Hi, we keep getting asked for a light single-furrow plough, the sort that turns its slice to the right, for people with 18 to 22 hp tractors working gardens, vineyards and small plots. Plan on 500 a year. The right wheels run in the last furrow, so it has to be at least 210 mm wide for the tyre, and 200 mm deep. The tractor's lift holds the depth. Leave at least 350 mm between the point and the underside of the beam or it will choke on weeds. Aim for 90 kg at most, because these tractors are light in front.

It hangs on an ISO 730 category 1 linkage: lower pins 21.79 to 22 mm, 683 mm between shoulders (±1.5), a 12 mm linch pin hole at least 39 mm from the shoulder; top pin 18.92 to 19 mm, at least 460 mm above the lower ones, in a yoke at least 44.5 mm inside and at most 69 outside. Drivers want to shift the plough sideways by half a metre, to the nearest centimetre, to get close to the vines, and to set it upright when the tractor leans up to 15 degrees either way. Both by hand, no tools, under 100 N with the plough raised. How steeply it digs can take a spanner.

Heavy soil pulls 4.5 kN. A root can put all of that on the tip, and nothing should bend at half as much again. It lives outdoors in grit, and whatever the soil wears must come off with ordinary spanners. I'd like it to cost us under €400 to build. We're a normal farm implement maker: cutting, forming, machining, welding and painting here, with foundries, forges, heat treaters, platers and fastener dealers nearby.

**Design reasoning**

## What the soil does to the frame

The hard case is the root: 4.5 kN level on the tip, with 6.75 kN as the proof load. The tip is 472 mm below the beam's axis, so the beam sees 4.5 × 0.472 = 2.1 kN·m. At the hitch, with the tip 347 mm below the lower pins and the top pin 510 mm above them, the top link takes 4.5 × 347/510 = 3.1 kN. In ordinary heavy work about a quarter of the load pushes sideways and a third pulls down.

Two settings must be made by hand, sideways and in roll. I stack them: a frame on the linkage, a carriage that slides across it, and a beam that rolls in the carriage.

## Half a metre sideways without a spanner

A row of pin holes in a rail is the cheap answer. It cannot give centimetre steps with 20 mm holes, and each hole weakens the rail that carries the plough. A screw gives any position. An M24 spindle has a lead angle of about 2.5 degrees, so it holds where it is left. The price is 169 turns from end to end.

The frame is 720 mm wide and 681.9 inside. Less the 156 mm carriage, and 10 mm at each end for the rails' welds, that leaves 506 mm of travel.

The spindle must not feel the draft. Its travelling nut is therefore a 41.3 mm post that goes down through the carriage and between the two rails. It meets the rear rail after 0.36 mm, while the spindle has 1 mm of play all round in its lugs. A loose gib behind the rear rail, backed by two ribs, keeps the carriage square and can be renewed.

## The rear rail

The carriage plates grip the rails from above and below. A root levers the rear rail upward: 4.5 kN × 415 mm over the 141 mm between the contact edges is 13.2 kN. Half of that at each side of the carriage, 263 mm from the rail's end, gives 1.74 kN·m. If the end welds take half, a 50.8 × 25.4 rail has about 159 MPa, plus 35 from the draft itself. At the proof load that makes (159 + 35) × 1.5 = 291 MPa, and S355 this thick yields at 345. A 19 mm rail would reach 425 there from the lift alone, and the 25.4 rail with a 20 mm pin hole 394.

The frame is no wider than the half metre needs, because the rail's length counts: in an 860 mm frame the same sum gives 365 MPa, which is over yield. It ignores the front rail, which is welded to the front bar and shares the moment as the rear one gives, but I can't put a figure on that share. The sum still leans on the end welds: if they took a third of the lift's moment instead of half, it would be (159 × 4/3 + 35) × 1.5 = 371 MPa, over yield again. It also has the carriage in the middle. The welds' share must be worked out at every offset, and the rail thickened if it falls short. This is the first thing to test.

The rails' ends get 9 mm fillets all round. At the moment that would make the rail itself yield, 1.88 kN·m, the beads above and below it carry 74 kN each. That is 230 MPa on their throats, an equivalent stress of 325; G 42 weld metal yields at 420.

The carriage plates are 12.7 mm wear steel, because they slide in grit and carry the whole pitching moment.

## Standing upright in a leaning tractor

The beam's nose is a 50.2 mm journal in a 50.8 mm sleeve. The sideways push of about 1.2 kN, up to 472 mm below the axis, rolls the beam with 570 N·m; the pull down adds to it, and I allow 800. A clamped quadrant could hold that, but at 140 mm radius it needs 5.7 kN of friction, or 38 kN of clamp at a coefficient of 0.15. That means a spanner every time. An M16 screw between two swivelling blocks does it by hand and locks itself. The swivels sit 120 and 140 mm from the journal, so the screw's lever stays between 99 and 120 mm and never reaches a dead centre. The range is 37.7 degrees one way and 30.3 the other.

A root also makes the journal lift the sleeve's mouth. At the proof load that is 6.75 kN × 472 mm over about 100 mm of sleeve, or 32 kN. As a rough sum, I take the mouth as a ring 44 mm long, pulled at one point. With a 6.35 mm wall it would see 980 MPa, with 12.7 mm 272. So the sleeve is turned from 76.2 mm stock and keeps its full 12.7 mm wall where it stands out behind the carriage. Over the carriage plate, which backs it, the wall is 6.35 mm.

## One bar from nose to foot

The beam is 57.15 × 28.6 mm flat bar in S355, bent hot through 115 degrees. A mitred corner would need another full-depth weld and its preparation; one heat and a bend avoids both. The proof load gives 205 MPa at the nose, plus 32 because the tip lies 36.5 mm to the land side. The nose is bevelled from both sides and welded right through.

The body hangs on a pivot bolt and a slot bolt. A stud with two nuts rocks it through 8 degrees to set how steeply it digs.

## Turning the slice within the cost

A pressed mouldboard can have any shape, but needs a die. If that costs €30,000, it adds €60 to each plough in the first year, too much out of €400. I make the mouldboard part of a cylinder, rolled from 6.35 mm wear plate on a 325 mm radius and set at 42 degrees to the travel. The flat share runs straight into it. The frog behind them is welded from laser-cut plate and sawn bar, so it needs no pattern.

Share, mouldboard and landside are 450 HB plate on countersunk, square-necked bolts that lie flush. The chisel is a quenched and tempered 42CrMo4 bar, pointed at both ends and held by one M12 screw. The coulter is clamped to the beam by two M14 bolts, with its edge 10 mm outside the landside.

## How the shop makes it

- **Plates and arms:** laser-cut from stock thicknesses, with drilling where a pin must fit.
- **Rails, front bar and end plates:** sawn from stock bar with square ends.
- **Pins, journal, sleeve and blocks:** turned.
- **Spindle and cranks:** plain rod, die-threaded or bent.
- **Weldments:** MIG in jigs, with preheat for the wear steel.
- **Finish:** paint, except for zinc on the hitch pins and their fasteners.

Bolts, the pitch stud, standard nuts and washers, the clip, and the spring, split, ring and linch pins are bought.

## Putting it together

1. Weld the frame, carriage, beam, frog and coulter. Screw the upper block onto the tilt screw before welding on its crank, because the block cannot pass the plain shoulder at the other end.
2. Slide the carriage on from behind and drop in the travelling nut. Run the spindle through from the crank side, then fit its washers, lock nut and crank.
3. Fit the lower block and tilt screw. Push the journal into the sleeve and fit the thrust washer and cross pin, then the gib and its lock pin.
4. Fit the chisel, landside, share and mouldboard to the frog. Clamp the coulter to the beam, fit the pitch stud and bolt on the body, then fit the stay and the hitch pins.

## Check against the brief

The model that follows shows no weld beads, and apart from those at the rails' ends the corner welds are still to be sized. That must be done before I release it.

- **Furrow width, 210 mm:** met, 239 mm.
- **Depth, 200 mm:** there is room, with at least 67 mm left under the hitch plates on a level tractor. At 15 degrees one plate comes down 78 mm, more with the carriage to one side, and can drag on unploughed land. The plates must sit higher or the beam's foot reach lower. How well the slice turns is to be tested.
- **Under the beam, 350 mm:** met, 397 to 454 mm over the pitch range.
- **Mass, 90 kg:** missed. I aimed for 86; the pieces add up to about 90. The two rails alone are 13.8 kg, and I keep their section for strength. Against an 860 mm frame, this one saves 2.8 kg on them, 0.8 on the front bar and 0.4 on the spindle. Weld metal and paint come on top of the 90, so the first one must go on the scales. Pieces must get lighter too, starting with a bore in the solid 3.1 kg journal.
- **Linkage:** met. Lower pins 21.9 mm, span 683, linch hole at 42; top pin 18.95, mast holes at 475 and 510, yoke 49.5 inside and 68.6 outside.
- **Sideways, 500 mm:** met, 506 mm, at any position. That leaves 10 mm at each end of the rails for their 9 mm welds.
- **Upright at 15 degrees:** met both ways.
- **Under 100 N by hand:** to be tested. I estimate about 75 N at either crank.
- **Nothing bends at 6.75 kN:** missed at some weld corners, where I expect slight local yielding. They need bigger welds; the sizes have to be worked out, and will add a little mass. The rear rail isn't shown to hold: my sum gives 291 MPa, but only if the end welds take their half, and the sum for the sleeve's mouth is rough. Both are to be tested, and so is the rest. The beam's nose holds, at 237 MPa against 345; the mast, hitch and frog still need their sums.
- **Wearing pieces off with spanners:** met. The coulter blade comes off with its shank.
- **Outdoors in grit:** not shown. The screws and journal have no seals or grease nipples in the model yet; these have to be designed.
- **€400:** not costed; that takes quotes and shop times. Stock bar, laser-cut plate, a rolled mouldboard and no dies or patterns serve it.

Also open: there is no shear bolt, so a harder hit goes into the frame, and I have yet to ask whether you want one. The tilt screw and its upper block are renewed together. Friction alone holds the chisel lengthwise and toward the land side, where its channel is open. The proof load pushes it back with 6.5 kN, which needs about 22 kN of clamp at a coefficient of 0.15 on two faces. Unless the screw and guide prove good for that, it needs a stop.

design.py (build123d, millimetres) builds the pieces and their assembly, and ends with product, the parts list, where each made piece names the folder of its shop programs. Its other words: bodies: what moves as one, the first standing still; joins: how the copies of a body hold; joints: a tree, each at 0 in the pose drawn; after: joints that move first; holds_by: the pair that keeps a setting, or hand, or load; loose: taken away before the rest moves; stops: copies that meet at the end of a range; loops: pins that close a linkage; couples: gears, screws, belts and cables; order: each copy with the way it comes from, and how far; show: about six seconds of the product at work; stands: false if it is held, hung or bolted down; mounted: what a wall, door or bench holds; comes_out: pulls right out; along: threaded on before the wire is fixed; bends: pressed aside as the other moves; part_of: the larger machine; digs: goes into the ground; carries: the load of its use; yearly: how many are made in a year; spec: the ratings, loads, sizes and flows of such a product; turn: leaves its place by turning. Part 1 of 2:

FILE: design.py
"""Single-furrow mounted plough. The hitch is at x = 0, the body trails toward +x and throws the slice to +y."""
from math import acos, atan2, cos, degrees, hypot, radians, sin, tan

from build123d import *


T6, T8, T10, T13, T16, T19 = 6.35, 7.94, 9.53, 12.7, 15.88, 19.05  # stock plate
INCH = 25.4
LOW = (Align.CENTER, Align.CENTER, Align.MIN)
HIGH = (Align.CENTER, Align.CENTER, Align.MAX)

# Headstock
DECK = 440  # top of the frame and of the carriage
FRAME_D, FRAME_H = 180, 47.625
FRAME_W, END_T = 720, T19  # across the tractor; a wider frame would overload the rear rail
FRAME_IN = FRAME_W - 2 * END_T
FRONT_T = 15.875
RAIL_W, RAIL_REAR = 50.8, 167
RAIL_T = INCH  # the carriage prises the rear rail up with nearly three times the draft
SPINDLE_X, SPINDLE_UP = RAIL_REAR - RAIL_W - 21, 33  # nearer the rear rail, which takes the draft off the spindle
LUG_W, LUG_H, LUG_CLIP, LUG_HOLE = 50, 60, 12, 26
HITCH_W, HITCH_H, HITCH_HOLE, HITCH_DROP = 60, 127, 20.5, 93
SPAN = 683  # ISO 730 category 1
MAST_H, MAST_STEP = 510, 35
LOWER_D, LOWER_L, TOP_D, TOP_L, TOP_HOLE = 21.9, 66, 18.95, 92, 19.447  # ISO 730 category 1
LINCH_D, LOWER_LINCH, TOP_LINCH = 12, 42, 76  # ISO 730 category 1
COLLAR_D, COLLAR_L, HEAD_D, HEAD_L = 31, 17.5, 28, 8
SHANK_D, SHANK_L, SHANK_THREAD = 20, 46, 33  # M20
CHEEK_W, CHEEK_TOP, CHEEK_L, LEG_L, CHEEK_R = 50.8, 54, 285, 226, 16
YOKE, SPLAY = 49.5, 20  # room for the top link's ball, and the spread of the legs
MAST_OUT = YOKE / 2 + T10
TOP_Z = DECK - HITCH_DROP + MAST_H
GUSSET_H = 180
LINCH_SHANK, LINCH_HEAD, LINCH_SEAT, LINCH_RING, LINCH_WIRE, LINCH_LEAN = (11, 42), (16, 12, 12), (7.2, 0.7), 42, 3.4, 10  # DIN 11023

# Side offset
SPINDLE_D, SPINDLE_ROD, SPINDLE_PITCH = 24, 23.812, 3  # M24, die-cut on bar that lies within the 6g major diameter
SPINDLE_TIP, SPINDLE_THREAD, SPINDLE_L, SPINDLE_CHAMFER, SPINDLE_HOLE, FLOAT = 38, 730, 814, 1.5, 6, 0.5
SPINDLE_WASHER = (25, 44, 4)  # nylon, takes the thrust at each lug
HUB_D, HUB_L, HUB_BORE, HUB_DEPTH, HUB_PIN, HUB_PIN_D = 34.925, 76, 24, 54, 43, 5.2  # behind the far lug
HUB_Y = FRAME_W / 2 + SPINDLE_WASHER[2] + FLOAT
SPINDLE_PIN = SPINDLE_TIP + FRAME_W / 2 + HUB_Y + HUB_PIN
ROD_D, ROD_HOLE, CRANK_AT, CRANK_LEAN = 11.112, 11.5, 65, 4
OFFSET_CRANK = [61, (90, 20), 60]
POST_D, POST_L, POST_TOP = 41.275, 113, 24  # the nut also passes the draft to the rear rail

# Carriage
CARRIAGE_FRONT, CARRIAGE_REAR = 26, 238  # leaves room for the front rail's weld
CARRIAGE_W, POST_HOLE = 156, 42
THROAT = RAIL_T + 1.2
LOCK_X, LOCK_Y = RAIL_REAR + 7, -62
LOCK_PIN, LOCK_DROP, CLIP_AT, CLIP_HOLE = [72, (55, 20), 30], 74, 9, 3
GIB_W, GIB_L, GIB_HEAD, GIB_PLAY = 12.7, 130, (22, 8), 0.4  # slides on the rear rail's edge
STOP_X, STOP_Y, STOP_L = RAIL_REAR + GIB_PLAY + GIB_W, (-41, 62), 35  # two ribs back the gib and tie the plates together
TAB_L, TAB_OUT, TAB_PLAY = 24, 7, 0.3  # each rib's tabs pass through the plates; the lower stands out for a fillet all round
WALL_T = T16
SLEEVE_X, SLEEVE_L, SLEEVE_D, SLEEVE_BORE = 164, 119, 63.5, 50.8
MOUTH_D, MOUTH_L = 76.2, 44  # thicker behind the carriage, where the journal lifts the sleeve
AXIS_Z = DECK + SLEEVE_D / 2
SLEEVE_GUSSET = [(0, -6.35), (0, -46), (3, -46), (33, -10), (33, -6.35)]  # its top meets the underside of the mouth

# Tilt
JOURNAL_D, JOURNAL_L, NECK_D, NECK_L, CROSS_PIN = 50.2, 150, 57.15, 42, 12
CROSS_PIN_L, THRUST_D = 65, 62
ARM_ROOT, ARM_TIP, SIDE_ARM_W = 52, 36, 32
CROSS_AT = SLEEVE_L + 2 * FLOAT + T8 + CROSS_PIN / 2
SCREW_X = 271
LOWER_AT, UPPER_AT = (-120, 10), (-96, 102)  # the swivels, nearly equally far from the journal, so that the screw keeps its lever
BLOCK_D, BLOCK_L, STUB_D, STUB_L, STUB_R, SPLIT_AT, SPLIT_D = 33, 44, 19.8, 56, 1.5, 44.5, 4
TUBE_D, TUBE_L, TUBE_BORE = 28.575, 41, 20
TUBE_MID = BLOCK_L / 2 + 1 + TUBE_L / 2
SCREW_D, SCREW_ROD, SCREW_PITCH, SCREW_L = 16, 15.875, 2, 176  # M16, die-cut
SCREW_CHAMFER = 1.2  # starts the castle nut at one end and the upper block at the other
SHOULDER_L, SPIGOT_D, SPIGOT_L, SPIGOT_THREAD, SPIGOT_HOLE = 5, 12, 42, 21, 12.3  # a plain shoulder, and M12
SEAT_D, SEAT_UP, NUT_SEAT_D, NUT_SEAT_DOWN = 17, 8, 25, 13  # spot faces for the screw's shoulder and its washer
SCREW_WASHER, SCREW_FLOAT, NUT_PIN = (13, 24, 2.5), 0.2, (3, 18)
CASTLE_H, CASTLE_HEX, CROWN_D, CROWN_SLOT = 15, 10, 16, 3.5  # DIN 935 M12, pinned to the screw
NUT_AT = SEAT_UP + NUT_SEAT_DOWN + SCREW_WASHER[2] + SCREW_FLOAT  # below the shoulder
NUT_PIN_AT = NUT_AT + CASTLE_HEX + 2
GRIP_D, TILT_CRANK, CRANK_TAIL, CRANK_TURN = 12.7, [64, (76, 24), 84], 42, 157  # the crank points to the furrow side

# Beam
BEAM_X, BEAM_H = SLEEVE_X + SLEEVE_L + FLOAT + NECK_L, 57.15
BEAM_T = 28.575
NOSE_ROOT, NOSE_BEVEL = 3, 45  # bevelled from both sides, and welded right through to the journal
BEAM = [279, (14, 450), (101, 110), 247]  # bent hot
PIVOT_UP, SLOT_R, PIVOT_HOLE, SLOT_HOLE, PITCH = 24, 132, 12.5, 16.5, (-1.5, 6.5)
BEAM_HOLES = (PIVOT_UP, PIVOT_HOLE), (PIVOT_UP + SLOT_R, SLOT_HOLE)
EYE_AT, STUD_LEAN, STUD_D, STUD_L = (168, 37), 4, 16, 135
EYE_W, EYE_BELOW, EYE_ABOVE = 28.575, 16, 39
PITCH_LUG_UP, PITCH_LUG_W, PITCH_LUG_END, PITCH_LUG_HOLE = 124, 38.1, 18, 18

# Coulter
COULTER_X, RAKE, COULTER_W, COULTER_T = 514, 21, 41.275, 15.875
COULTER, COULTER_TOP = [175, (40, 36), 38], 73  # cranked over so that the blade passes the chisel and cuts 10 outside the landside
COULTER_TRAVEL, COULTER_REACH = (-140, 56.5), (-148, 87.2)  # along its shank, and along the beam
BLADE = [(-COULTER_W / 2, 0), (-28, -40), (-35.5, -239), (48.5, -319), (39, -27), (COULTER_W / 2, 0)]
LAND = 0.5  # what grinding leaves of an edge
BLADE_BEVELS = [(*BLADE[3:5], 25), (BLADE[-1], BLADE[0], 90 - COULTER[1][0])]  # the edge, and the seat on the shank
STRAP, STRAP_HOLE = (38, 128), 14.5
BACK_STRAP, STRAP_BOLT_D, STRAP_BOLT_L = (32, 114), 14, 90
OVER_BEAM, OVER_SHANK = (size + STRAP_BOLT_D + 0.4 for size in (BEAM_H, COULTER_W))  # both bolts lie against beam and shank, so the coulter cannot turn
STRAP_LEAN = degrees(atan2(OVER_SHANK / OVER_BEAM - sin(radians(RAKE)), cos(radians(RAKE))))
STRAP_SPAN = OVER_BEAM / cos(radians(STRAP_LEAN))

# Body
FROG_Y = -BEAM_T / 2 - T10  # outer face of the frog plate
LAND_Y = FROG_Y - INCH  # the furrow wall
FROG_TOP, FROG_TOE = 153, -69  # the toe follows the saddle
FROG_REAR = [(95, FROG_TOP), (97, 140), (103, 112), (113, 64), (188, 55), (189, 27), (92, -17), (72, -19), (72, FROG_TOE)]
POINT_X, CHISEL_SLOPE, CHISEL_L, CHISEL_H, CHISEL_MITRE = 294, 16.5, 637, 28.575, 60
GUIDE_AT, GUIDE_L, GUIDE_MITRE, GUIDE_PLAY = 301, 241, 52, 1.5
CLAMP_AT, CLAMP_D, CLAMP_PITCH, CLAMP_L = 69, 12, 1.75, 35
RELIEF, RELIEF_UP = (44, 50), 5  # cut out of the frog plate for a spanner on the chisel screw
REST_AT, REST_W, REST_LEAN = 748, 34.925, 19
HEEL, SUCTION, LANDSIDE_L, LANDSIDE_H = (930, 10), 2, 532, 66
LANDSIDE_BOLTS = [(-384, 28), (-205, 30), (-58, 43)]
SPACER_FRONT, SPACER_REAR, SPACER_UP = -470, -165, 9
JOINT_AT, SWEEP, LIFT, SEAT_R = (441, FROG_Y + 0.2, 66), 42, 30, 325  # the flat share runs into the mouldboard's cylinder here
SHARE_W = 105
SHARE = [(-100, -SHARE_W), (214, -SHARE_W), (312, -0.5), (1, -0.5)]  # cuts 240 wide
SHARE_BEVELS = [(*SHARE[:2], 22)]
SHIN = [(2, 0), (54, 60), (110, 149), (151, 248), (167, 309)]
WING = [(569, 388), (640, 279), (570, 214), (492, 159), (375, 90), (332, 51), (312, 0)]
SHARE_BOLTS = [(30, -24), (125, -24), (220, -24)]  # high up, so that 24 of the share wears off before anything drags
BOARD_BOLTS = [(125, 50), (265, 50), (240, 175)]
STAY_BOLT = (472, 294)
SADDLE_LOW, SADDLE_HIGH = -48, 205
SADDLE = [(245, SADDLE_LOW), (290, 0), (295, 70), (262, SADDLE_HIGH)]
STRUT_AT, STRUT_W = (172, -25), 31.75
STAY_X, STAY_KNEE, STAY_BEND, STAY_W, STAY_R = 890, 96, 50, 20, 10
STAY_TAB, STAY_TAB_W, STAY_END, STAY_SLOT, STAY_FLARE = 205, 29, 34, (13, 32), [(22, -18), (STAY_W / 2, 40)]
NECK, SQUARE, SINK = 10, 11, 19.7  # DIN 608 M10 plough bolts
PLOUGH_BOLTS = {"Plough bolt": 30, "Stay bolt": 35, "Landside bolt": 50}  # lengths
FROG_BOLT, SLOT_BOLT = (12, 55), (16, 60)
NUTS = {10: (16, 8.4), 12: (18, 10.8), 14: (21, 12.8), 16: (24, 14.8), 20: (30, 18), 24: (36, 21.5)}  # ISO 4032: flats, height
CLIP = [(-22, 0), (14, 0), (26, -3), (26, 11), (14, 9), (8, 4), (0, 7.5), (-8, 3.5), (-18, 9)]  # the 2.5 mm R-clip
HEADS = {12: 7.5, 14: 8.8, 16: 10}  # ISO 4017


def centre_line(steps):
    """A bent bar's axis: straights and (angle, radius) bends, from the origin along x, turning toward y."""
    with BuildLine() as line:
        at, way = Vector(), Vector(1, 0)
        for step in steps:
            edge = JernArc(at, way, step[1], step[0]) if isinstance(step, tuple) else Line(at, at + way * step)
            at, way = edge @ 1, edge % 1
    return line.wire()


def bar_end(steps):
    """The plane at the far end of a bent bar, its x along the bar."""
    line = centre_line(steps)
    return Plane(line @ 1, line % 1, (0, 0, 1))


def bent(steps, depth, width=None):
    """Round rod, or flat bar of that depth and width, bent along its centre line."""
    line = centre_line(steps)
    with BuildPart() as part:
        with BuildSketch(Plane.YZ):
            Rectangle(depth, width) if width else Circle(depth / 2)
        sweep(path=line)
    return part.part


def sawn(length, width, height, start=(0, 0), end=(0, 0)):
    """Flat bar along x. Each end has a mitre (across the width) and a bevel (across the height)."""
    with BuildPart() as part:
        Box(3 * length + 200, width, height)
        for x, (mitre, bevel), keep in ((0, start, Keep.TOP), (length, end, Keep.BOTTOM)):
            split(bisect_by=Plane((x, 0, 0), z_dir=(1, -tan(radians(mitre)), -tan(radians(bevel)))), keep=keep)
    return part.part


def bend_length(angle, radius, t):
    """What a bend takes up in the flat."""
    return radians(abs(angle)) * (radius + t * (0.38 if radius <= t else 0.43 if radius <= 3 * t else 0.5))


def flange(bends, t):
    """Where the flat beyond these bends comes to lie."""
    place = Location()
    for start, angle, radius in bends:
        centre = radius + t if angle > 0 else -radius
        place *= start * Pos(0, 0, centre) * Rot(angle, 0, 0) * Pos(0, -bend_length(angle, radius, t), -centre) * start.inverse()
    return place


def curved(face, t, angle, radius):
    """The part of a blank that lies in a bend which begins on the x axis."""
    axis, run = Axis((0, 0, radius + t if angle > 0 else -radius), (1, 0, 0)), bend_length(angle, radius, t)
    drum = Face.revolve(Edge.make_line((-1000, 0), (1000, 0)).rotate(axis, angle / 2 - 90), 180, axis)
    rows = [[edge @ (i / 12) for i in range(13)] for edge in face.outer_wire().edges()]
    rim = Wire([Edge.make_spline([Vertex(p.X, 0, 0).rotate(axis, angle * p.Y / run).center() for p in row]) for row in rows])
    patch = min(drum.split_by_perimeter(rim, Keep.BOTH), key=lambda f: f.area)
    return Solid.thicken(patch, t, normal_override=Vector(0, 0, 1).rotate(Axis.X, angle / 2))


def folded(flat, t, bends):
    """A blank formed by bends (where it begins in the flat, angle, inner radius); a positive angle folds up."""
    solids, carry, rest = [], Location(), flat.faces()
    for start, angle, radius in bends:
        run, blank = bend_length(angle, radius, t), start.inverse() * rest[0]
        before, zone, after = ((blank - [Pos(0, y) * Face.make_rect(4000, 2000) for y in (a - 1000, b + 1000)]).faces() for a, b in ((-999, 0), (0, run), (run, 999)))
        solids += [carry * start * s for s in [*(Solid.extrude(f, (0, 0, t)) for f in before), curved(zone[0], t, angle, radius)]]
        carry, rest = carry * flange([(start, angle, radius)], t), [start * f for f in after]
    solids += [carry * Solid.extrude(f, (0, 0, t)) for f in rest]
    return solids[0].fuse(*solids[1:], tol=0.001) if solids[1:] else solids[0]


def side(x, y, z, turn=0):
    """A plate seen from the land side: its x runs to the rear, its y up, its thickness toward the viewer."""
    return Location(Plane.XZ.shift_origin((x, 0, z)).offset(-y)) * Rot(0, 0, turn)


def across(x, y, z):
    """A plate seen from behind: its x runs to the furrow, its y up, its thickness to the rear."""
    return Pos(x, y, z) * Location(Plane.YZ)


def reach(start, way, plane):
    """How far it is from start, along way, to a plane."""
    return (plane.origin - start).dot(plane.z_dir) / way.dot(plane.z_dir)


def seat(u, v, depth=0):
    """A place on the saddle's face: u along the share's edge, v up from the joint, z away from the soil."""
    return SEAT * Pos(u, min(v, 0), -SEAT_R) * Rot(-degrees(max(v, 0) / SEAT_R), 0, 0) * Pos(0, 0, SEAT_R + depth)


def seat_u(v, y, depth):
    """How far along the seat the line at v crosses the plane at y."""
    return (y - seat(0, v, depth).position.Y) / sin(radians(SWEEP))


# Places that follow from the sizes
LINCH_AT = Vector(-CHEEK_W / 2, TOP_LINCH - MAST_OUT, TOP_Z + TOP_D / 2)
SEAT = Pos(JOINT_AT) * Rot(0, 0, SWEEP) * Rot(180 - LIFT, 0, 0)
BEAM_AT = Pos(BEAM_X, 0, AXIS_Z) * Rot(-90, 0, 0)
LOWER, UPPER = (Vector(SCREW_X, y, AXIS_Z + up) for y, up in (LOWER_AT, UPPER_AT))
SCREW = Plane(LOWER, (1, 0, 0), UPPER - LOWER)
FOOT = Plane(BEAM_AT * bar_end(BEAM).location)
PIVOT = FOOT.origin - FOOT.x_dir * PIVOT_UP
SLOT_AT = PIVOT - FOOT.x_dir * SLOT_R
STUD = Plane(Pos(PIVOT + (EYE_AT[0], 0, EYE_AT[1])) * Rot(0, -STUD_LEAN, 0))
PITCH_LUG = STUD.offset(PITCH_LUG_UP)
BEAM_BACK = Plane(FOOT.origin - FOOT.y_dir * BEAM_H / 2, z_dir=-FOOT.y_dir)
PITCH_LUG_L = reach(PITCH_LUG.origin, -STUD.x_dir, BEAM_BACK)
PITCH_LUG_CUT = (PITCH_LUG_L + PITCH_LUG_END, PITCH_LUG_W, T13, (0, STUD.x_dir.get_angle(BEAM_BACK.z_dir)))
CHISEL = Plane(Pos(POINT_X, FROG_Y - INCH / 2, 0) * Rot(0, -CHISEL_SLOPE, 0))  # its underside
GUIDE = CHISEL.location * Pos(GUIDE_AT, 0, CHISEL_H + GUIDE_PLAY + INCH / 2)
LANDSIDE = side(HEEL[0], LAND_Y + T13, HEEL[1], -SUCTION)
REST_Z = HEEL[1] + LANDSIDE_H / cos(radians(SUCTION)) + (HEEL[0] - REST_AT) * tan(radians(SUCTION))
REST = Plane(Pos(REST_AT, CHISEL.origin.Y, REST_Z) * Rot(0, REST_LEAN - 90, 0))
REST_CUT = (reach(REST.origin, REST.x_dir, CHISEL), INCH, REST_W, (0, SUCTION - REST_LEAN), (0, -REST_LEAN - CHISEL_SLOPE))
STRUT = Plane(seat(*STRUT_AT, T8).position, Vector(0, -1).rotate(Axis.Z, SWEEP), (0, 0, 1))
STRUT_CUT = (reach(STRUT.origin, STRUT.x_dir, Plane.XZ.offset(BEAM_T / 2)), STRUT_W, T13, (0, 90 - LIFT), (SWEEP, 0))
CHEEK_BEND = (Pos(0, CHEEK_L), SPLAY, CHEEK_R)
BOARD_ROLL = (Location(), -72, SEAT_R - T6)
SADDLE_ROLL = (Location(), -degrees(SADDLE_HIGH / SEAT_R), SEAT_R)
BOARD_SCALE, SADDLE_SCALE = 1 - T6 / 2 / SEAT_R, 1 + T8 / 2 / SEAT_R  # length in the flat to length on the seat
BOARD_SINKS = [Pos(0, 0, T6) * SEAT.inverse() * seat(*b, -T6) for b in BOARD_BOLTS + [STAY_BOLT]]
LANDSIDE_SINKS = [Pos(*b, T13) * Rot(180, 0, 0) for b in LANDSIDE_BOLTS]
STAY_FOOT = Plane((STAY_X, LAND_Y + T13, STAY_KNEE), (-1, 0, 0), (0, 1, 0))


# Headstock

def make_end_plate():
    return sawn(FRAME_D, END_T, FRAME_H)


def make_front_bar():
    return sawn(FRAME_IN, FRONT_T, FRAME_H)


def make_rail():
    return sawn(FRAME_IN, RAIL_W, RAIL_T)


def make_spindle_lug():
    with BuildPart() as part:
        with BuildSketch() as outline:
            with Locations((0, LUG_H / 2 - SPINDLE_UP)):
                Rectangle(LUG_W, LUG_H)
            chamfer(outline.vertices().group_by(Axis.Y)[-1], LUG_CLIP)
            Circle(LUG_HOLE / 2, mode=Mode.SUBTRACT)
        extrude(amount=T13)
    return part.part


def make_hitch_plate():
    with BuildPart() as part:
        with BuildSketch():
            with Locations((0, HITCH_DROP - HITCH_H / 2)):
                Rectangle(HITCH_W, HITCH_H)
            Circle(HITCH_HOLE / 2, mode=Mode.SUBTRACT)
        extrude(amount=T16)
    return part.part


def flat_mast_cheek():
    with BuildSketch() as flat:
        Rectangle(CHEEK_W, CHEEK_L + bend_length(SPLAY, CHEEK_R, T10) + LEG_L, align=(Align.CENTER, Align.MIN))
    return flat.sketch


def make_mast_cheek():
    blank = folded(flat_mast_cheek(), T10, [CHEEK_BEND])
    with BuildPart() as part:
        add(blank)
        with Locations((0, CHEEK_TOP), (0, CHEEK_TOP + MAST_STEP)):
            Hole(TOP_HOLE / 2)
    return part.part


def make_mast_cap():
    with BuildPart() as part:
        with BuildSketch():
            RectangleRounded(CHEEK_W, 2 * MAST_OUT, 3)
        extrude(amount=T6)
    return part.part


def make_mast_gusset():
    foot = MAST_OUT + GUSSET_H * tan(radians(SPLAY))
    with BuildPart() as part:
        with BuildSketch():
            Polygon((-foot, 0), (foot, 0), (MAST_OUT, GUSSET_H), (-MAST_OUT, GUSSET_H), align=None)
        extrude(amount=T6)
    return part.part


def make_lower_pin():
    with BuildPart() as part:
        Cylinder(LOWER_D / 2, COLLAR_L + LOWER_L, align=LOW)
        Cylinder(COLLAR_D / 2, COLLAR_L, align=LOW)
        Cylinder(SHANK_D / 2, SHANK_L, align=HIGH)
        ends = part.edges().filter_by(GeomType.CIRCLE).sort_by(Axis.Z)
        chamfer([ends[0], ends[-1]], 2)
        with Locations((0, 0, COLLAR_L + LOWER_LINCH)):
            Cylinder(LINCH_D / 2, COLLAR_D, rotation=(90, 0, 0), mode=Mode.SUBTRACT)
    return part.part


def make_top_pin():
    with BuildPart() as part:
        Cylinder(TOP_D / 2, TOP_L, align=LOW)
        Cylinder(HEAD_D / 2, HEAD_L, align=HIGH)
        ends = part.edges().filter_by(GeomType.CIRCLE).sort_by(Axis.Z)
        chamfer([ends[0], ends[-1]], 1.5)
        with Locations((0, 0, TOP_LINCH)):
            Cylinder(LINCH_D / 2, HEAD_D, rotation=(90, 0, 0), mode=Mode.SUBTRACT)
    return part.part

# Side offset

def make_spindle():
    """Goes in from the crank's side, thread first; its plain end turns in the far lug."""
    with BuildPart() as part:
        Cylinder(SPINDLE_D / 2, SPINDLE_THREAD, align=LOW)
        Cylinder(SPINDLE_ROD / 2, SPINDLE_L, align=LOW)
        ends = part.edges().filter_by(GeomType.CIRCLE).sort_by(Axis.Z)
        chamfer([ends[0], ends[-1]], SPINDLE_CHAMFER)
        with Locations((0, 0, SPINDLE_PIN)):
            Cylinder(SPINDLE_HOLE / 2, 2 * SPINDLE_D, rotation=(0, 90, 0), mode=Mode.SUBTRACT)
    return part.part


def make_crank_hub():
    with BuildPart() as part:
        Cylinder(HUB_D / 2, HUB_L, align=LOW)
        chamfer(part.edges().filter_by(GeomType.CIRCLE), 1)
        Cylinder(HUB_BORE / 2, HUB_DEPTH, align=LOW, mode=Mode.SUBTRACT)
        with Locations((0, 0, HUB_PIN)):
            Cylinder(HUB_PIN_D / 2, HUB_D, rotation=(0, 90, 0), mode=Mode.SUBTRACT)
        with Locations((0, 0, CRANK_AT)):
            Cylinder(ROD_HOLE / 2, 2 * HUB_D, rotation=(90, 0, 0), mode=Mode.SUBTRACT)
    return part.part


def make_offset_crank():
    return bent(OFFSET_CRANK, ROD_D)


def make_travelling_nut():
    """A post tapped across for the spindle; it carries the carriage along the rails."""
    with BuildPart() as part:
        with Locations((0, 0, POST_TOP)):
            Cylinder(POST_D / 2, POST_L, align=HIGH)
        chamfer(part.edges().filter_by(GeomType.CIRCLE), 1)
        Cylinder(SPINDLE_D / 2, 2 * POST_D, rotation=(90, 0, 0), mode=Mode.SUBTRACT)
    return part.part

# Carriage

def make_carriage_plate():
    with BuildPart() as part:
        with BuildSketch():
            with Locations((CARRIAGE_FRONT - SPINDLE_X, 0)):
                Rectangle(CARRIAGE_REAR - CARRIAGE_FRONT, CARRIAGE_W, align=(Align.MIN, Align.CENTER))
            Circle(POST_HOLE / 2, mode=Mode.SUBTRACT)
            with Locations([(STOP_X + STOP_L / 2 - SPINDLE_X, y) for y in STOP_Y]):
                Rectangle(TAB_L + TAB_PLAY, T13 + TAB_PLAY, mode=Mode.SUBTRACT)
        extrude(amount=T13)
        with Locations((LOCK_X - SPINDLE_X, LOCK_Y)):
            Hole(ROD_HOLE / 2)
    return part.part


def make_carriage_wall():
    with BuildPart() as part:
        Box(CARRIAGE_W, THROAT, WALL_T, align=LOW)
    return part.part


def make_swing_stop():
    """A rib that backs the gib, and hangs the lower plate close behind the rear rail."""
    with BuildPart() as part:
        with BuildSketch():
            Rectangle(STOP_L, THROAT)
            with Locations((0, -TAB_OUT / 2)):
                Rectangle(TAB_L, THROAT + 2 * T13 + TAB_OUT)
        extrude(amount=T13)
    return part.part


def make_gib():
    """A wear strip that keeps the carriage square to the frame; its head stops against the near rib."""
    with BuildPart() as part:
        with BuildSketch():
            Rectangle(GIB_W, GIB_L, align=Align.MIN)
            Rectangle(*GIB_HEAD, align=Align.MIN)
        extrude(amount=T19)
    return part.part


def make_lock_pin():
    """Drops in behind the gib's head and keeps the gib in; it stands clear of the rail."""
    rod = bent(LOCK_PIN, ROD_D)
    with BuildPart() as part:
        add(rod)
        with Locations((CLIP_AT, 0)):
            Hole(CLIP_HOLE / 2)
    return part.part


def make_sleeve():
    with BuildPart() as part:
        Cylinder(SLEEVE_D / 2, SLEEVE_L, align=LOW)
        with Locations((0, 0, SLEEVE_L)):
            Cylinder(MOUTH_D / 2, MOUTH_L, align=HIGH)
        Hole(SLEEVE_BORE / 2)
    return part.part


def make_sleeve_gusset():
    with BuildPart() as part:
        with BuildSketch():
            Polygon(*SLEEVE_GUSSET, align=None)
        extrude(amount=T10)
    return part.part


def make_side_arm():
    """Holds the lower swivel of the tilt screw on the carriage."""
    (y, up), half = LOWER_AT, SIDE_ARM_W / 2
    with BuildPart() as part:
        with BuildSketch():
            Polygon((y + 4, up + half), (y + 4, up - half), (2 - CARRIAGE_W / 2, -SLEEVE_D / 2), (-20, -SLEEVE_D / 2), (-20, half), align=None)
            Circle(SLEEVE_D / 2, mode=Mode.SUBTRACT)
            with Locations(LOWER_AT):
                Circle(TUBE_D / 2, mode=Mode.SUBTRACT)
        extrude(amount=T16)
    return part.part


def make_swivel_tube():
    with BuildPart() as part:
        Cylinder(TUBE_D / 2, TUBE_L)
        Hole(TUBE_BORE / 2)
        chamfer(part.faces().sort_by(Axis.Z)[0].inner_wires()[0].edges(), STUB_R)
    return part.part


# Tilt

def make_journal():
    """The beam's nose, which turns in the sleeve."""
    with BuildPart() as part:
        Cylinder(JOURNAL_D / 2, JOURNAL_L, align=LOW)
        Cylinder(NECK_D / 2, NECK_L, align=HIGH)
        chamfer(part.edges().filter_by(GeomType.CIRCLE).sort_by(Axis.Z)[-1], 1.5)
        with Locations((0, 0, CROSS_AT)):
            Cylinder(CROSS_PIN / 2, NECK_D, rotation=(90, 0, 0), mode=Mode.SUBTRACT)
    return part.part


def make_thrust_washer():
    with BuildPart() as part:
        Cylinder(THRUST_D / 2, T8, align=LOW)
        Hole(SLEEVE_BORE / 2)
    return part.part


def make_tilt_arm():
    """The lever by which the tilt screw rolls the beam."""
    length = hypot(*UPPER_AT)
    with BuildPart() as part:
        with BuildSketch():
            Polygon((0, -ARM_ROOT / 2), (length, -ARM_TIP / 2), (length, ARM_TIP / 2), (0, ARM_ROOT / 2), align=None)
            Circle(NECK_D / 2, mode=Mode.SUBTRACT)
            with Locations((length, 0)):
                Circle(TUBE_D / 2, mode=Mode.SUBTRACT)
        extrude(amount=T16)
    return part.part


def swivel_block(bore, seats=()):
    with BuildPart() as part:
        Cylinder(BLOCK_D / 2, BLOCK_L)
        Cylinder(STUB_D / 2, BLOCK_L / 2 + STUB_L, align=LOW)
        ends = part.edges().filter_by(GeomType.CIRCLE).sort_by(Axis.Z)
        chamfer([ends[0], ends[-1]], 1.5)
        fillet(part.edges().filter_by(GeomType.CIRCLE).filter_by_position(Axis.Z, BLOCK_L / 2, BLOCK_L / 2 + 1).sort_by(SortBy.RADIUS)[0], STUB_R)
        Cylinder(bore / 2, 2 * BLOCK_D, rotation=(90, 0, 0), mode=Mode.SUBTRACT)
        with Locations((0, 0, BLOCK_L / 2 + SPLIT_AT)):
            Cylinder(SPLIT_D / 2, BLOCK_D, rotation=(90, 0, 0), mode=Mode.SUBTRACT)
        for face, d in seats:
            with Locations(face):
                Cylinder(d / 2, BLOCK_D, align=LOW, mode=Mode.SUBTRACT)
    return part.part


def make_upper_block():
    return swivel_block(SCREW_D)


def make_lower_block():
    return swivel_block(SPIGOT_HOLE, [(Plane.ZX.offset(SEAT_UP), SEAT_D), (Plane.XZ.offset(NUT_SEAT_DOWN), NUT_SEAT_D)])


def make_tilt_screw():
    """Turns on its spigot in the lower block and draws the upper block up or down."""
    with BuildPart() as part:
        Cylinder(SCREW_ROD / 2, SHOULDER_L, align=LOW)
        with Locations((0, 0, SHOULDER_L)):
            Cylinder(SCREW_D / 2, SCREW_L - SHOULDER_L, align=LOW)
        Cylinder(SPIGOT_D / 2, SPIGOT_L, align=HIGH)
        ends = part.edges().filter_by(GeomType.CIRCLE).sort_by(Axis.Z)
        chamfer([ends[0], ends[-1]], SCREW_CHAMFER)
        with Locations((0, 0, -NUT_PIN_AT)):
            Cylinder(NUT_PIN[0] / 2, SCREW_D, rotation=(0, 90, 0), mode=Mode.SUBTRACT)
    return part.part


def make_tilt_crank():
    return bent(TILT_CRANK, GRIP_D)


# Beam and coulter

def make_beam():
    bar, foot = bent(BEAM, BEAM_H, BEAM_T), bar_end(BEAM)
    with BuildPart() as part:
        add(bar)
        for turn in (0, 180):
            split(bisect_by=Plane(Rot(turn, 0, 0) * Pos(0, 0, NOSE_ROOT / 2) * Rot(0, -NOSE_BEVEL, 0)), keep=Keep.BOTTOM)
        for up, d in BEAM_HOLES:
            with Locations(foot * Pos(-up, 0)):
                Hole(d / 2)
    return part.part


def bevelled(flat, t, bevels):
    """A plate with edges (from, to, angle) ground back on its upper face; the metal lies left of each."""
    with BuildPart() as part:
        extrude(flat, t, dir=(0, 0, 1))
        for a, b, angle in bevels:
            split(bisect_by=Plane(Plane((*a, LAND), Vector(b) - Vector(a), (0, 0, 1)).location * Rot(angle, 0, 0)), keep=Keep.BOTTOM)
    return part.part


def make_pitch_lug():
    """Two nuts on the stud clamp this lug and set the body's pitch."""
    bar = sawn(*PITCH_LUG_CUT)
    with BuildPart() as part:
        add(bar)
        with Locations((PITCH_LUG_L, 0)):
            Hole(PITCH_LUG_HOLE / 2)
    return part.part


def make_pitch_eye():
    bar = sawn(EYE_BELOW + EYE_ABOVE, EYE_W, BEAM_T)
    with BuildPart() as part:
        add(bar)
        with Locations((EYE_BELOW, 0)):
            Hole(PIVOT_HOLE / 2)
    return part.part


def make_coulter_shank():
    return bent(COULTER, COULTER_T, COULTER_W)


def flat_coulter_blade():
    with BuildSketch() as flat:
        Polygon(*BLADE, align=None)
        fillet(flat.vertices().filter_by_position(Axis.Y, -50, -10), 30)
    return flat.sketch


def make_coulter_blade():
    return bevelled(flat_coulter_blade(), T8, BLADE_BEVELS)


def clamp_strap(size):
    with BuildPart() as part:
        Box(*size, T13, align=LOW)
        with GridLocations(0, STRAP_SPAN, 1, 2):
            Hole(STRAP_HOLE / 2)
    return part.part


def make_coulter_strap():
    return clamp_strap(STRAP)


def make_back_strap():
    return clamp_strap(BACK_STRAP)


# Body

def make_frog_plate():
    """Pivots on the beam's foot; the slot lets the body pitch."""
    front = [seat(seat_u(v, -BEAM_T / 2, 4), v, 4).position - PIVOT for v in (SADDLE_LOW, 0, 60, 120, 185, 250)]
    front = [(p.X, p.Z) for p in front[:-1]] + [(front[-1].X, FROG_TOP)]
    bolts = [(LANDSIDE * Pos(b)).position - PIVOT for b in LANDSIDE_BOLTS[:2]]
    foot = degrees(atan2(-FOOT.x_dir.Z, -FOOT.x_dir.X))
    relief = (GUIDE * Pos(CLAMP_AT, 0, INCH / 2 + RELIEF_UP + RELIEF[1] / 2)).position - PIVOT
    with BuildPart() as part:
        with BuildSketch():
            with BuildLine():
                ThreePointArc(*front[1:4])
                ThreePointArc(*front[3:])
                Polyline(front[-1], *FROG_REAR, (front[0][0], FROG_TOE), *front[:2])
            make_face()
            SlotArc(Edge.make_circle(SLOT_R, start_angle=foot + PITCH[0], end_angle=foot + PITCH[1]), SLOT_HOLE, mode=Mode.SUBTRACT)
            with Locations((relief.X, relief.Z)):
                RectangleRounded(*RELIEF, 5, rotation=CHISEL_SLOPE, mode=Mode.SUBTRACT)
            with Locations((0, 0), EYE_AT):
                Circle(PIVOT_HOLE / 2, mode=Mode.SUBTRACT)
            with Locations([(b.X, b.Z) for b in bolts]):
                Circle(SQUARE / 2, mode=Mode.SUBTRACT)
        extrude(amount=T10, dir=(0, 0, 1))
    return part.part


def under_chisel(gap):
    """The room above the chisel's underside, plus a gap below it, in the landside's plane."""
    return LANDSIDE.inverse() * side(POINT_X, LAND_Y + T13, 0, CHISEL_SLOPE) * Pos(0, -gap)


def make_landside_spacer():
    with BuildPart() as part:
        with BuildSketch():
            Polygon((SPACER_FRONT, SPACER_UP), (SPACER_REAR, SPACER_UP), (SPACER_REAR, LANDSIDE_H), (SPACER_FRONT, LANDSIDE_H), align=None)
            with Locations(under_chisel(0)):
                Rectangle(CHISEL_L, 100, align=Align.MIN, mode=Mode.SUBTRACT)
            with Locations(LANDSIDE_BOLTS[:2]):
                Circle(SQUARE / 2, mode=Mode.SUBTRACT)
        extrude(amount=T13)
    return part.part


def make_chisel_guide():
    """Its screw presses the chisel down on the spacer and the rest."""
    bar = sawn(GUIDE_L, INCH, INCH, start=(0, GUIDE_MITRE))
    with BuildPart() as part:
        add(bar)
        with Locations((CLAMP_AT, 0)):
            Hole(CLAMP_D / 2)
    return part.part


def make_chisel_rest():
    return sawn(*REST_CUT)


def make_frog_strut():
    return sawn(*STRUT_CUT)


def make_chisel():
    """Pointed at both ends; it is pushed forward as it wears, then turned round."""
    return sawn(CHISEL_L, INCH, CHISEL_H, (0, CHISEL_MITRE), (0, CHISEL_MITRE))


def bolt_holes(blank, places, sunk=True):
    """Square holes for plough bolts, countersunk from the soil face at each place."""
    with BuildPart() as part:
        add(blank)
        with Locations(places):
            Box(SQUARE, SQUARE, 30, mode=Mode.SUBTRACT)
        if sunk:
            with Locations([place * Pos(0, 0, -1) for place in places]):
                Cone(SINK / 2 + 1, 4, SINK / 2 - 3, align=LOW, mode=Mode.SUBTRACT)
    return part.part


def flat_landside():
    with BuildSketch() as flat:
        Rectangle(LANDSIDE_L, LANDSIDE_H, align=(Align.MAX, Align.MIN))
        fillet(flat.vertices().group_by(Axis.X)[-1].sort_by(Axis.Y)[-1], 5)
        with Locations(under_chisel(0.3)):
            Rectangle(CHISEL_L, 100, align=Align.MIN, mode=Mode.SUBTRACT)
    return flat.sketch


def make_landside():
    return bolt_holes(Solid.extrude(flat_landside().face(), (0, 0, T13)), LANDSIDE_SINKS)


def flat_share():
    with BuildSketch() as flat:
        Polygon(*SHARE, align=None)
    return flat.sketch


def make_share():
    return bolt_holes(bevelled(flat_share(), T8, SHARE_BEVELS), [Pos(b) for b in SHARE_BOLTS])


def flat_mouldboard():
    with BuildSketch() as flat:
        with BuildLine():
            ThreePointArc(*SHIN[:3])
            ThreePointArc(*SHIN[2:])
            Polyline(SHIN[-1], *WING[:2])
            ThreePointArc(*WING[1:4])
            Line(*WING[3:5])
            ThreePointArc(*WING[4:])
            Line(WING[-1], SHIN[0])
        make_face()
        fillet(flat.vertices().filter_by_position(Axis.Y, 270, 400), 10)
    return flat.sketch


def make_mouldboard():
    return bolt_holes(folded(flat_mouldboard(), T6, [BOARD_ROLL]), BOARD_SINKS)


def flat_saddle():
    land = [(seat_u(v, -BEAM_T / 2, T8) + 0.15 * (v > 0), v * SADDLE_SCALE if v > 0 else v) for v in (SADDLE_LOW, 0, 50, 100, 150, SADDLE_HIGH)]
    with BuildSketch() as flat:
        with BuildLine():
            ThreePointArc(*land[1:4])
            ThreePointArc(*land[3:])
            Polyline(land[1], land[0], *SADDLE[:-1], (SADDLE[-1][0], land[-1][1]), land[-1])
        make_face()
    return flat.sketch


def make_saddle():
    return bolt_holes(folded(flat_saddle(), T8, [SADDLE_ROLL]), [SEAT.inverse() * seat(*b) for b in SHARE_BOLTS + BOARD_BOLTS], sunk=False)


def stay_layout():
    """The stay's two bends, and where its foot's bolt and its tab's bolt lie in the flat."""
    wing, middle = Plane(seat(*STAY_BOLT, T8)), Plane(STAY_FOOT.location * Rot(STAY_BEND, 0, 0))
    angle, crease = middle.z_dir.get_angle(-wing.z_dir), middle.location.inverse() * Pos(middle.origin + middle.z_dir.cross(wing.z_dir))
    skew = degrees(atan2(crease.position.Y, crease.position.X))
    setback = (STAY_R + T8) * tan(radians(STAY_BEND / 2))
    knee = bend_length(STAY_BEND, STAY_R, T8) - 2 * setback + reach(middle.origin, middle.y_dir, wing)
    bends = [(Pos(0, -setback), STAY_BEND, STAY_R), (Pos(0, knee) * Rot(0, 0, skew) * Pos(0, -STAY_R * tan(radians(angle / 2))), -angle, STAY_R)]
    tab = STAY_FOOT.location * flange(bends, T8)
    return bends, STAY_FOOT.to_local_coords((LANDSIDE * Pos(LANDSIDE_BOLTS[2])).position), Plane(tab).to_local_coords(wing.origin)


def flat_stay():
    bends, foot, bolt = stay_layout()
    with BuildSketch() as flat:
        with BuildLine():
            edge = [(STAY_W / 2, STAY_TAB), (STAY_TAB_W / 2, STAY_TAB + 25), (STAY_TAB_W / 2, bolt.Y + STAY_END)]
            Polyline((-STAY_W / 2, foot.Y - 17), (foot.X + 16, foot.Y - 17), (foot.X + 16, foot.Y + 8), *STAY_FLARE, *edge, *[(-x, y) for x, y in edge[::-1]], close=True)
        make_face()
        fillet(flat.vertices().group_by(Axis.Y)[-1], 10)
    return flat.sketch


def stay_holes():
    bends, foot, bolt = stay_layout()
    with BuildSketch() as holes:
        with Locations(foot):
            Circle(SQUARE / 2)
        with Locations(bolt + (0, STAY_SLOT[1] / 2 - 8)):
            RectangleRounded(*STAY_SLOT, 5)
    return holes.sketch


def make_stay():
    """Braces the mouldboard's wing from the landside."""
    bends, (foot, slot) = stay_layout()[0], stay_holes().faces().sort_by(Axis.Y)
    blank = folded(flat_stay(), T8, bends)
    with BuildPart() as part:
        add(blank)
        extrude([foot, flange(bends, T8) * slot], T8, both=True, mode=Mode.SUBTRACT)
    return part.part


# Bought parts

def hexagon(flats, height, bore=0):
    with BuildPart() as part:
        with BuildSketch():
            RegularPolygon(flats / 2, 6, major_radius=False)
        extrude(amount=height)
        with BuildSketch(Plane.XZ):
            edge = 0.062 * flats
            Polygon((bore / 2, 0), (flats / 2, 0), (0.58 * flats, edge), (0.58 * flats, height - edge), (flats / 2, height), (bore / 2, height), align=None)
        revolve(mode=Mode.INTERSECT)
    return part.part


def make_nut(d, locking=True):
    flats, height = NUTS[d]
    body = hexagon(flats, height, d)
    with BuildPart() as part:
        add(body)
        if locking:
            with Locations((0, 0, height)):
                Cone(0.47 * flats, 0.4 * flats, 0.3 * d, align=LOW)
            Cylinder(d / 2, 50, align=LOW, mode=Mode.SUBTRACT)
    return part.part

def make_castle_nut():
    body = hexagon(NUTS[SPIGOT_D][0], CASTLE_HEX)
    with BuildPart() as part:
        add(body)
        Cylinder(CROWN_D / 2, CASTLE_H, align=LOW)
        Hole(SPIGOT_D / 2)
        with Locations((0, 0, CASTLE_HEX)), PolarLocations(0, 3):
            Box(2 * CROWN_D, CROWN_SLOT, CASTLE_H, align=LOW, mode=Mode.SUBTRACT)
    return part.part


def make_bolt(d, length):
    head = hexagon(NUTS[d][0], HEADS[d])
    with BuildPart() as part:
        add(head)
        Cylinder(d / 2, length, align=HIGH)
        chamfer(part.edges().sort_by(Axis.Z)[0], 0.6)
    return part.part


def make_washer(bore, d, t):
    with BuildPart() as part:
        Cylinder(d / 2, t, align=LOW)
        Hole(bore / 2)
    return part.part


def make_pitch_stud():
    with BuildPart() as part:
        Cylinder(STUD_D / 2, STUD_L, align=HIGH)
        chamfer(part.edges().sort_by(Axis.Z)[0], 0.6)
    return part.part


def make_plough_bolt(length):
    with BuildPart() as part:
        Cylinder(NECK / 2, length, align=LOW)
        Box(NECK, NECK, 8.5, align=LOW)
        Cone(SINK / 2, NECK / 2, (SINK - NECK) / 2, align=LOW)
    return part.part


def make_spring_pin(d, length):
    with BuildPart() as part:
        Cylinder(d / 2, length)
        chamfer(part.edges().filter_by(GeomType.CIRCLE), d / 12)
        Hole(0.3 * d)
        Box(d, d / 12, length, align=(Align.MIN, Align.CENTER, Align.CENTER), mode=Mode.SUBTRACT)
    return part.part


def make_split_pin():
    """One leg stays straight; the other is bent round the stub."""
    with BuildPart() as part:
        Cylinder(1.85, STUB_D + 4)
        with Locations((0, 0, STUB_D / 2 + 6.3)):
            Torus(4.8, 1.5, rotation=(0, 90, 0))
        Cylinder(1.3, STUB_D / 2 + 27, align=HIGH)
        with BuildSketch(Plane.XZ):
            with Locations((0, -STUB_D / 2 - 1.25)):
                Circle(1.2)
        revolve(axis=Axis.X, revolution_arc=120)
    return part.part

def make_linch_ring():
    """Its ends are sprung into the linch pin's head, where it pivots and folds down round the end of the top pin."""
    with BuildPart() as part:
        with Locations(Pos(0, 0, LINCH_HEAD[2] / 2) * Rot(LINCH_LEAN, 0, 0) * Pos(0, 0, -LINCH_RING / 2)):
            Torus(LINCH_RING / 2, LINCH_WIRE / 2, rotation=(90, 0, 0))
        Box(LINCH_HEAD[0] - 2 * LINCH_SEAT[1], *LINCH_HEAD[1:], align=LOW, mode=Mode.SUBTRACT)
    return part.part


def make_linch_pin():
    with BuildPart() as part:
        Cylinder(LINCH_SHANK[0] / 2, LINCH_SHANK[1], align=HIGH)
        chamfer(part.edges().sort_by(Axis.Z)[0], 2)
        Box(*LINCH_HEAD, align=LOW)
        with Locations(*[Pos(x, 0, LINCH_HEAD[2] / 2) for x in (-LINCH_HEAD[0] / 2, LINCH_HEAD[0] / 2)]):
            Cylinder(LINCH_SEAT[0] / 2, 2 * LINCH_SEAT[1], rotation=(0, 90, 0), mode=Mode.SUBTRACT)
    return part.part


def make_ring_pin(d, hole, grip, head, tip):
    """A quick-release pin about the middle of its grip: a ring at one end, a sprung ball at the other."""
    with BuildPart() as part:
        with Locations((0, 0, -head)):
            Cylinder(d / 2, head + tip, align=LOW)
        with Locations((0, 0, -head - 10)):
            Torus(13, 1, rotation=(0, 90, 0))
        with Locations((hole / 2 - 1.1, 0, grip / 2 + 1)):
            Sphere(1.5)
    return part.part


def make_spring_clip():
    with BuildPart() as part:
        with BuildLine() as line:
            FilletPolyline(*CLIP, radius=3.5)
        with BuildSketch(Plane.YZ.offset(CLIP[0][0])):
            Circle(1.25)
        sweep(path=line.wire())
    return part.part


if __name__ == "__main__":
    half, both = FRAME_W / 2, (-1, 1)
    frame_z, rail_z, throat_z = DECK - FRAME_H / 2, DECK - T13 - RAIL_T / 2, DECK - T13 - THROAT / 2
    hitch = [Pos(-HITCH_W / 2, s * (SPAN / 2 - COLLAR_L), DECK - HITCH_DROP) * Rot(-90 * s, 0, 0) for s in both]
    mast = Pos(-CHEEK_W / 2, 0, TOP_Z)
    spindle = Pos(SPINDLE_X, 0, DECK + SPINDLE_UP) * Rot(0, -CRANK_LEAN, 0) * Rot(-90, 0, 0)
    hub = spindle * Pos(0, 0, HUB_Y)
    lock = Pos(LOCK_X, LOCK_Y, DECK - LOCK_DROP) * Rot(90, 0, 0) * Rot(0, 0, 90)
    journal = Pos(BEAM_X - NECK_L, 0, AXIS_Z) * Rot(0, -90, 0)
    lower = SCREW.location * Location(Plane((0, 0, 0), (0, -1, 0), (-1, 0, 0)))
    upper = Pos(UPPER - LOWER) * SCREW.location * Location(Plane.YZ)
    screw = SCREW.location * Pos(0, 0, SEAT_UP)
    coulter = side(COULTER_X, -BEAM_T / 2 - COULTER_T / 2, AXIS_Z, -RAKE)
    shank = coulter * Pos(0, COULTER_TOP) * Location(Plane((0, 0, 0), (0, -1, 0), (-1, 0, 0)))
    weld = (coulter.inverse() * shank * bar_end(COULTER).location).position
    strap = side(COULTER_X, -BEAM_T / 2 - COULTER_T, AXIS_Z, STRAP_LEAN)
    back_strap = strap * Pos(0, 0, -COULTER_T - BEAM_T) * Rot(0, 180, 0)
    frog_bolts = [side(p.X, FROG_Y, p.Z) for p in (PIVOT, STUD.origin, SLOT_AT)]
    land_bolts = [LANDSIDE * place for place in LANDSIDE_SINKS]
    share_bolts = [seat(*b, -T8) for b in SHARE_BOLTS]
    board_bolts = [seat(*b, -T6) for b in BOARD_BOLTS + [STAY_BOLT]]
    plough_nuts = [seat(*b, T8) for b in SHARE_BOLTS + BOARD_BOLTS] + [seat(*STAY_BOLT, T8 + 2)] + [p * Pos(0, 0, grip) for p, grip in zip(land_bolts, (INCH + T10, INCH + T10, T13 + T8))]

    end_plate, rail, lug, hitch_plate, cheek = make_end_plate(), make_rail(), make_spindle_lug(), make_hitch_plate(), make_mast_cheek()
    lower_pin, plate, stop, tube, split_pin = make_lower_pin(), make_carriage_plate(), make_swing_stop(), make_swivel_tube(), make_split_pin()
    short_bolt, stay_bolt, long_bolt = (make_plough_bolt(length) for length in PLOUGH_BOLTS.values())
    frog_bolt, strap_bolt = make_bolt(*FROG_BOLT), make_bolt(STRAP_BOLT_D, STRAP_BOLT_L)
    hitch_washer, spindle_washer, pitch_nut, lock_nut = make_washer(21, 37, 3), make_washer(*SPINDLE_WASHER), make_nut(STUD_D, locking=False), {d: make_nut(d) for d in NUTS}

    assembly = Compound(children=[
        Pos(FRONT_T / 2, -FRAME_IN / 2, frame_z) * Rot(0, 0, 90) * make_front_bar(),  # Front bar-1
        *[Pos(x - RAIL_W / 2, -FRAME_IN / 2, rail_z) * Rot(0, 0, 90) * rail for x in (FRONT_T + RAIL_W, RAIL_REAR)],  # Rail
        *[Pos(0, s * (half - END_T / 2), frame_z) * end_plate for s in both],  # End plate
        *[side(SPINDLE_X, y, DECK + SPINDLE_UP) * lug for y in (T13 - half, half)],  # Spindle lug
        *[side(-HITCH_W / 2, s * (SPAN / 2 - COLLAR_L - T16 / 2) + T16 / 2, DECK - HITCH_DROP) * hitch_plate for s in both],  # Hitch plate
        *[mast * Rot(0, 0, turn) * Pos(0, YOKE / 2, CHEEK_TOP) * Rot(-90, 0, 0) * cheek for turn in (180, 0)],  # Mast cheek
        mast * Pos(0, 0, CHEEK_TOP) * make_mast_cap(),  # Mast cap-1
        across(0, 0, DECK) * make_mast_gusset(),  # Mast gusset-1
        *[p * lower_pin for p in hitch],  # Lower pin
        *[p * Pos(0, 0, -T16 - 3) * hitch_washer for p in hitch],  # Hitch washer
        *[p * Pos(0, 0, -T16 - 3) * Rot(180, 0, 0) * lock_nut[20] for p in hitch],  # Hitch nut
        mast * Pos(0, -MAST_OUT) * Rot(-90, 0, 0) * make_top_pin(),  # Top pin-1
        Pos(LINCH_AT) * make_linch_pin(),  # Linch pin-1
        Pos(LINCH_AT) * make_linch_ring(),  # Linch ring-1
        spindle * Pos(0, 0, -half - SPINDLE_TIP) * make_spindle(),  # Spindle-1
        *[spindle * Pos(0, 0, z) * spindle_washer for z in (-half - SPINDLE_WASHER[2], half)],  # Spindle washer
        spindle * Pos(0, 0, -HUB_Y) * Rot(180, 0, 0) * lock_nut[24],  # Spindle nut-1
        hub * make_crank_hub(),  # Crank hub-1
        hub * Pos(0, HUB_D / 2 - 2, CRANK_AT) * Location(Plane((0, 0, 0), (0, -1, 0), (-1, 0, 0))) * make_offset_crank(),  # Offset crank-1
        hub * Pos(0, 0, HUB_PIN) * Rot(0, 90, 0) * make_ring_pin(5, HUB_PIN_D, HUB_D, 29, 33),  # Ring pin-1
        Pos(SPINDLE_X, 0, DECK + SPINDLE_UP) * make_travelling_nut(),  # Travelling nut-1
        *[Pos(SPINDLE_X, 0, z - T13) * plate for z in (DECK, DECK - T13 - THROAT)],  # Carriage plate
        across(CARRIAGE_REAR - WALL_T, 0, throat_z) * make_carriage_wall(),  # Carriage wall-1
        *[side(STOP_X + STOP_L / 2, y + T13 / 2, throat_z) * stop for y in STOP_Y],  # Swing stop
        Pos(STOP_X - GIB_W, STOP_Y[0] - T13 / 2 - GIB_HEAD[1], DECK - T13 - THROAT) * make_gib(),  # Gib-1
        lock * make_lock_pin(),  # Lock pin-1
        lock * Pos(CLIP_AT, 0) * Rot(0, -90, 0) * make_spring_clip(),  # Spring clip-1
        across(SLEEVE_X, 0, AXIS_Z) * make_sleeve(),  # Sleeve-1
        side(CARRIAGE_REAR, T10 / 2, DECK) * make_sleeve_gusset(),  # Sleeve gusset-1
        across(SCREW_X - TUBE_MID - T16 / 2, 0, AXIS_Z) * make_side_arm(),  # Side arm-1
        *[p * Pos(0, 0, TUBE_MID) * tube for p in (lower, upper)],  # Swivel tube
        journal * make_journal(),  # Journal-1
        journal * Pos(0, 0, CROSS_AT - CROSS_PIN / 2 - T8) * make_thrust_washer(),  # Thrust washer-1
        journal * Pos(0, 0, CROSS_AT) * Rot(90, 0, 0) * make_spring_pin(CROSS_PIN, CROSS_PIN_L),  # Cross pin-1
        across(SCREW_X + TUBE_MID - T16 / 2, 0, AXIS_Z) * Rot(0, 0, degrees(atan2(*UPPER_AT[::-1]))) * make_tilt_arm(),  # Tilt arm-1
        lower * make_lower_block(),  # Lower block-1
        upper * make_upper_block(),  # Upper block-1
        *[Pos((p * Pos(0, 0, BLOCK_L / 2 + SPLIT_AT)).position - LOWER) * SCREW.location * split_pin for p in (lower, upper)],  # Split pin
        screw * make_tilt_screw(),  # Tilt screw-1
        screw * Pos(0, 0, SCREW_L + GRIP_D / 2) * Rot(0, 0, CRANK_TURN - 90) * Pos(-CRANK_TAIL, 0) * Rot(90, 0, 0) * make_tilt_crank(),  # Tilt crank-1
        screw * Pos(0, 0, SCREW_FLOAT - NUT_AT) * make_washer(*SCREW_WASHER),  # Screw washer-1
        screw * Pos(0, 0, -NUT_AT) * Rot(180, 0, 0) * make_castle_nut(),  # Screw nut-1
        screw * Pos(0, 0, -NUT_PIN_AT) * Rot(0, 90, 0) * make_spring_pin(*NUT_PIN),  # Nut pin-1
        BEAM_AT * make_beam(),  # Beam-1
        PITCH_LUG.location * Pos(-PITCH_LUG_L, 0) * make_pitch_lug(),  # Pitch lug-1
        shank * make_coulter_shank(),  # Coulter shank-1
        coulter * Pos(0, weld.Y + (T8 / 2 - LAND) * tan(radians(COULTER[1][0])), weld.Z + T8 / 2) * Rot(0, 180, 0) * make_coulter_blade(),  # Coulter blade-1
        strap * make_coulter_strap(),  # Coulter strap-1
        back_strap * make_back_strap(),  # Back strap-1
        *[back_strap * Pos(0, s * STRAP_SPAN / 2, T13) * strap_bolt for s in both],  # Coulter bolt
        *[strap * Pos(0, s * STRAP_SPAN / 2, T13) * lock_nut[14] for s in both],  # Coulter nut
        side(PIVOT.X, -BEAM_T / 2, PIVOT.Z) * make_frog_plate(),  # Frog plate-1
        SEAT * make_saddle(),  # Saddle-1
        STRUT.location * make_frog_strut(),  # Frog strut-1
        LANDSIDE * Pos(0, 0, -T13) * make_landside_spacer(),  # Landside spacer-1
        GUIDE * make_chisel_guide(),  # Chisel guide-1
        REST.location * make_chisel_rest(),  # Chisel rest-1
        CHISEL.location * Pos(CHISEL_H / 2 * tan(radians(CHISEL_MITRE)), 0, CHISEL_H / 2) * make_chisel(),  # Chisel-1
        GUIDE * Pos(CLAMP_AT, 0, CLAMP_L - GUIDE_PLAY - INCH / 2) * make_bolt(CLAMP_D, CLAMP_L),  # Chisel screw-1
        SEAT * Pos(0, 0, -T8) * make_share(),  # Share-1
        SEAT * Pos(0, 0, -T6) * make_mouldboard(),  # Mouldboard-1
        LANDSIDE * make_landside(),  # Landside-1
        STAY_FOOT.location * make_stay(),  # Stay-1
        *[p * short_bolt for p in share_bolts + board_bolts],  # Plough bolt
        land_bolts[2] * stay_bolt,  # Stay bolt-1
        *[p * long_bolt for p in land_bolts[:2]],  # Landside bolt
        *[p * lock_nut[10] for p in plough_nuts],  # Plough nut
        seat(*STAY_BOLT, T8) * make_washer(10.5, 20, 2),  # Stay washer-1
        STUD.location * Pos(0, 0, -EYE_BELOW) * Location(Plane((0, 0, 0), (0, 0, 1), (0, 1, 0))) * make_pitch_eye(),  # Pitch eye-1
        STUD.location * Pos(0, 0, EYE_ABOVE) * Rot(180, 0, 0) * make_pitch_stud(),  # Pitch stud-1
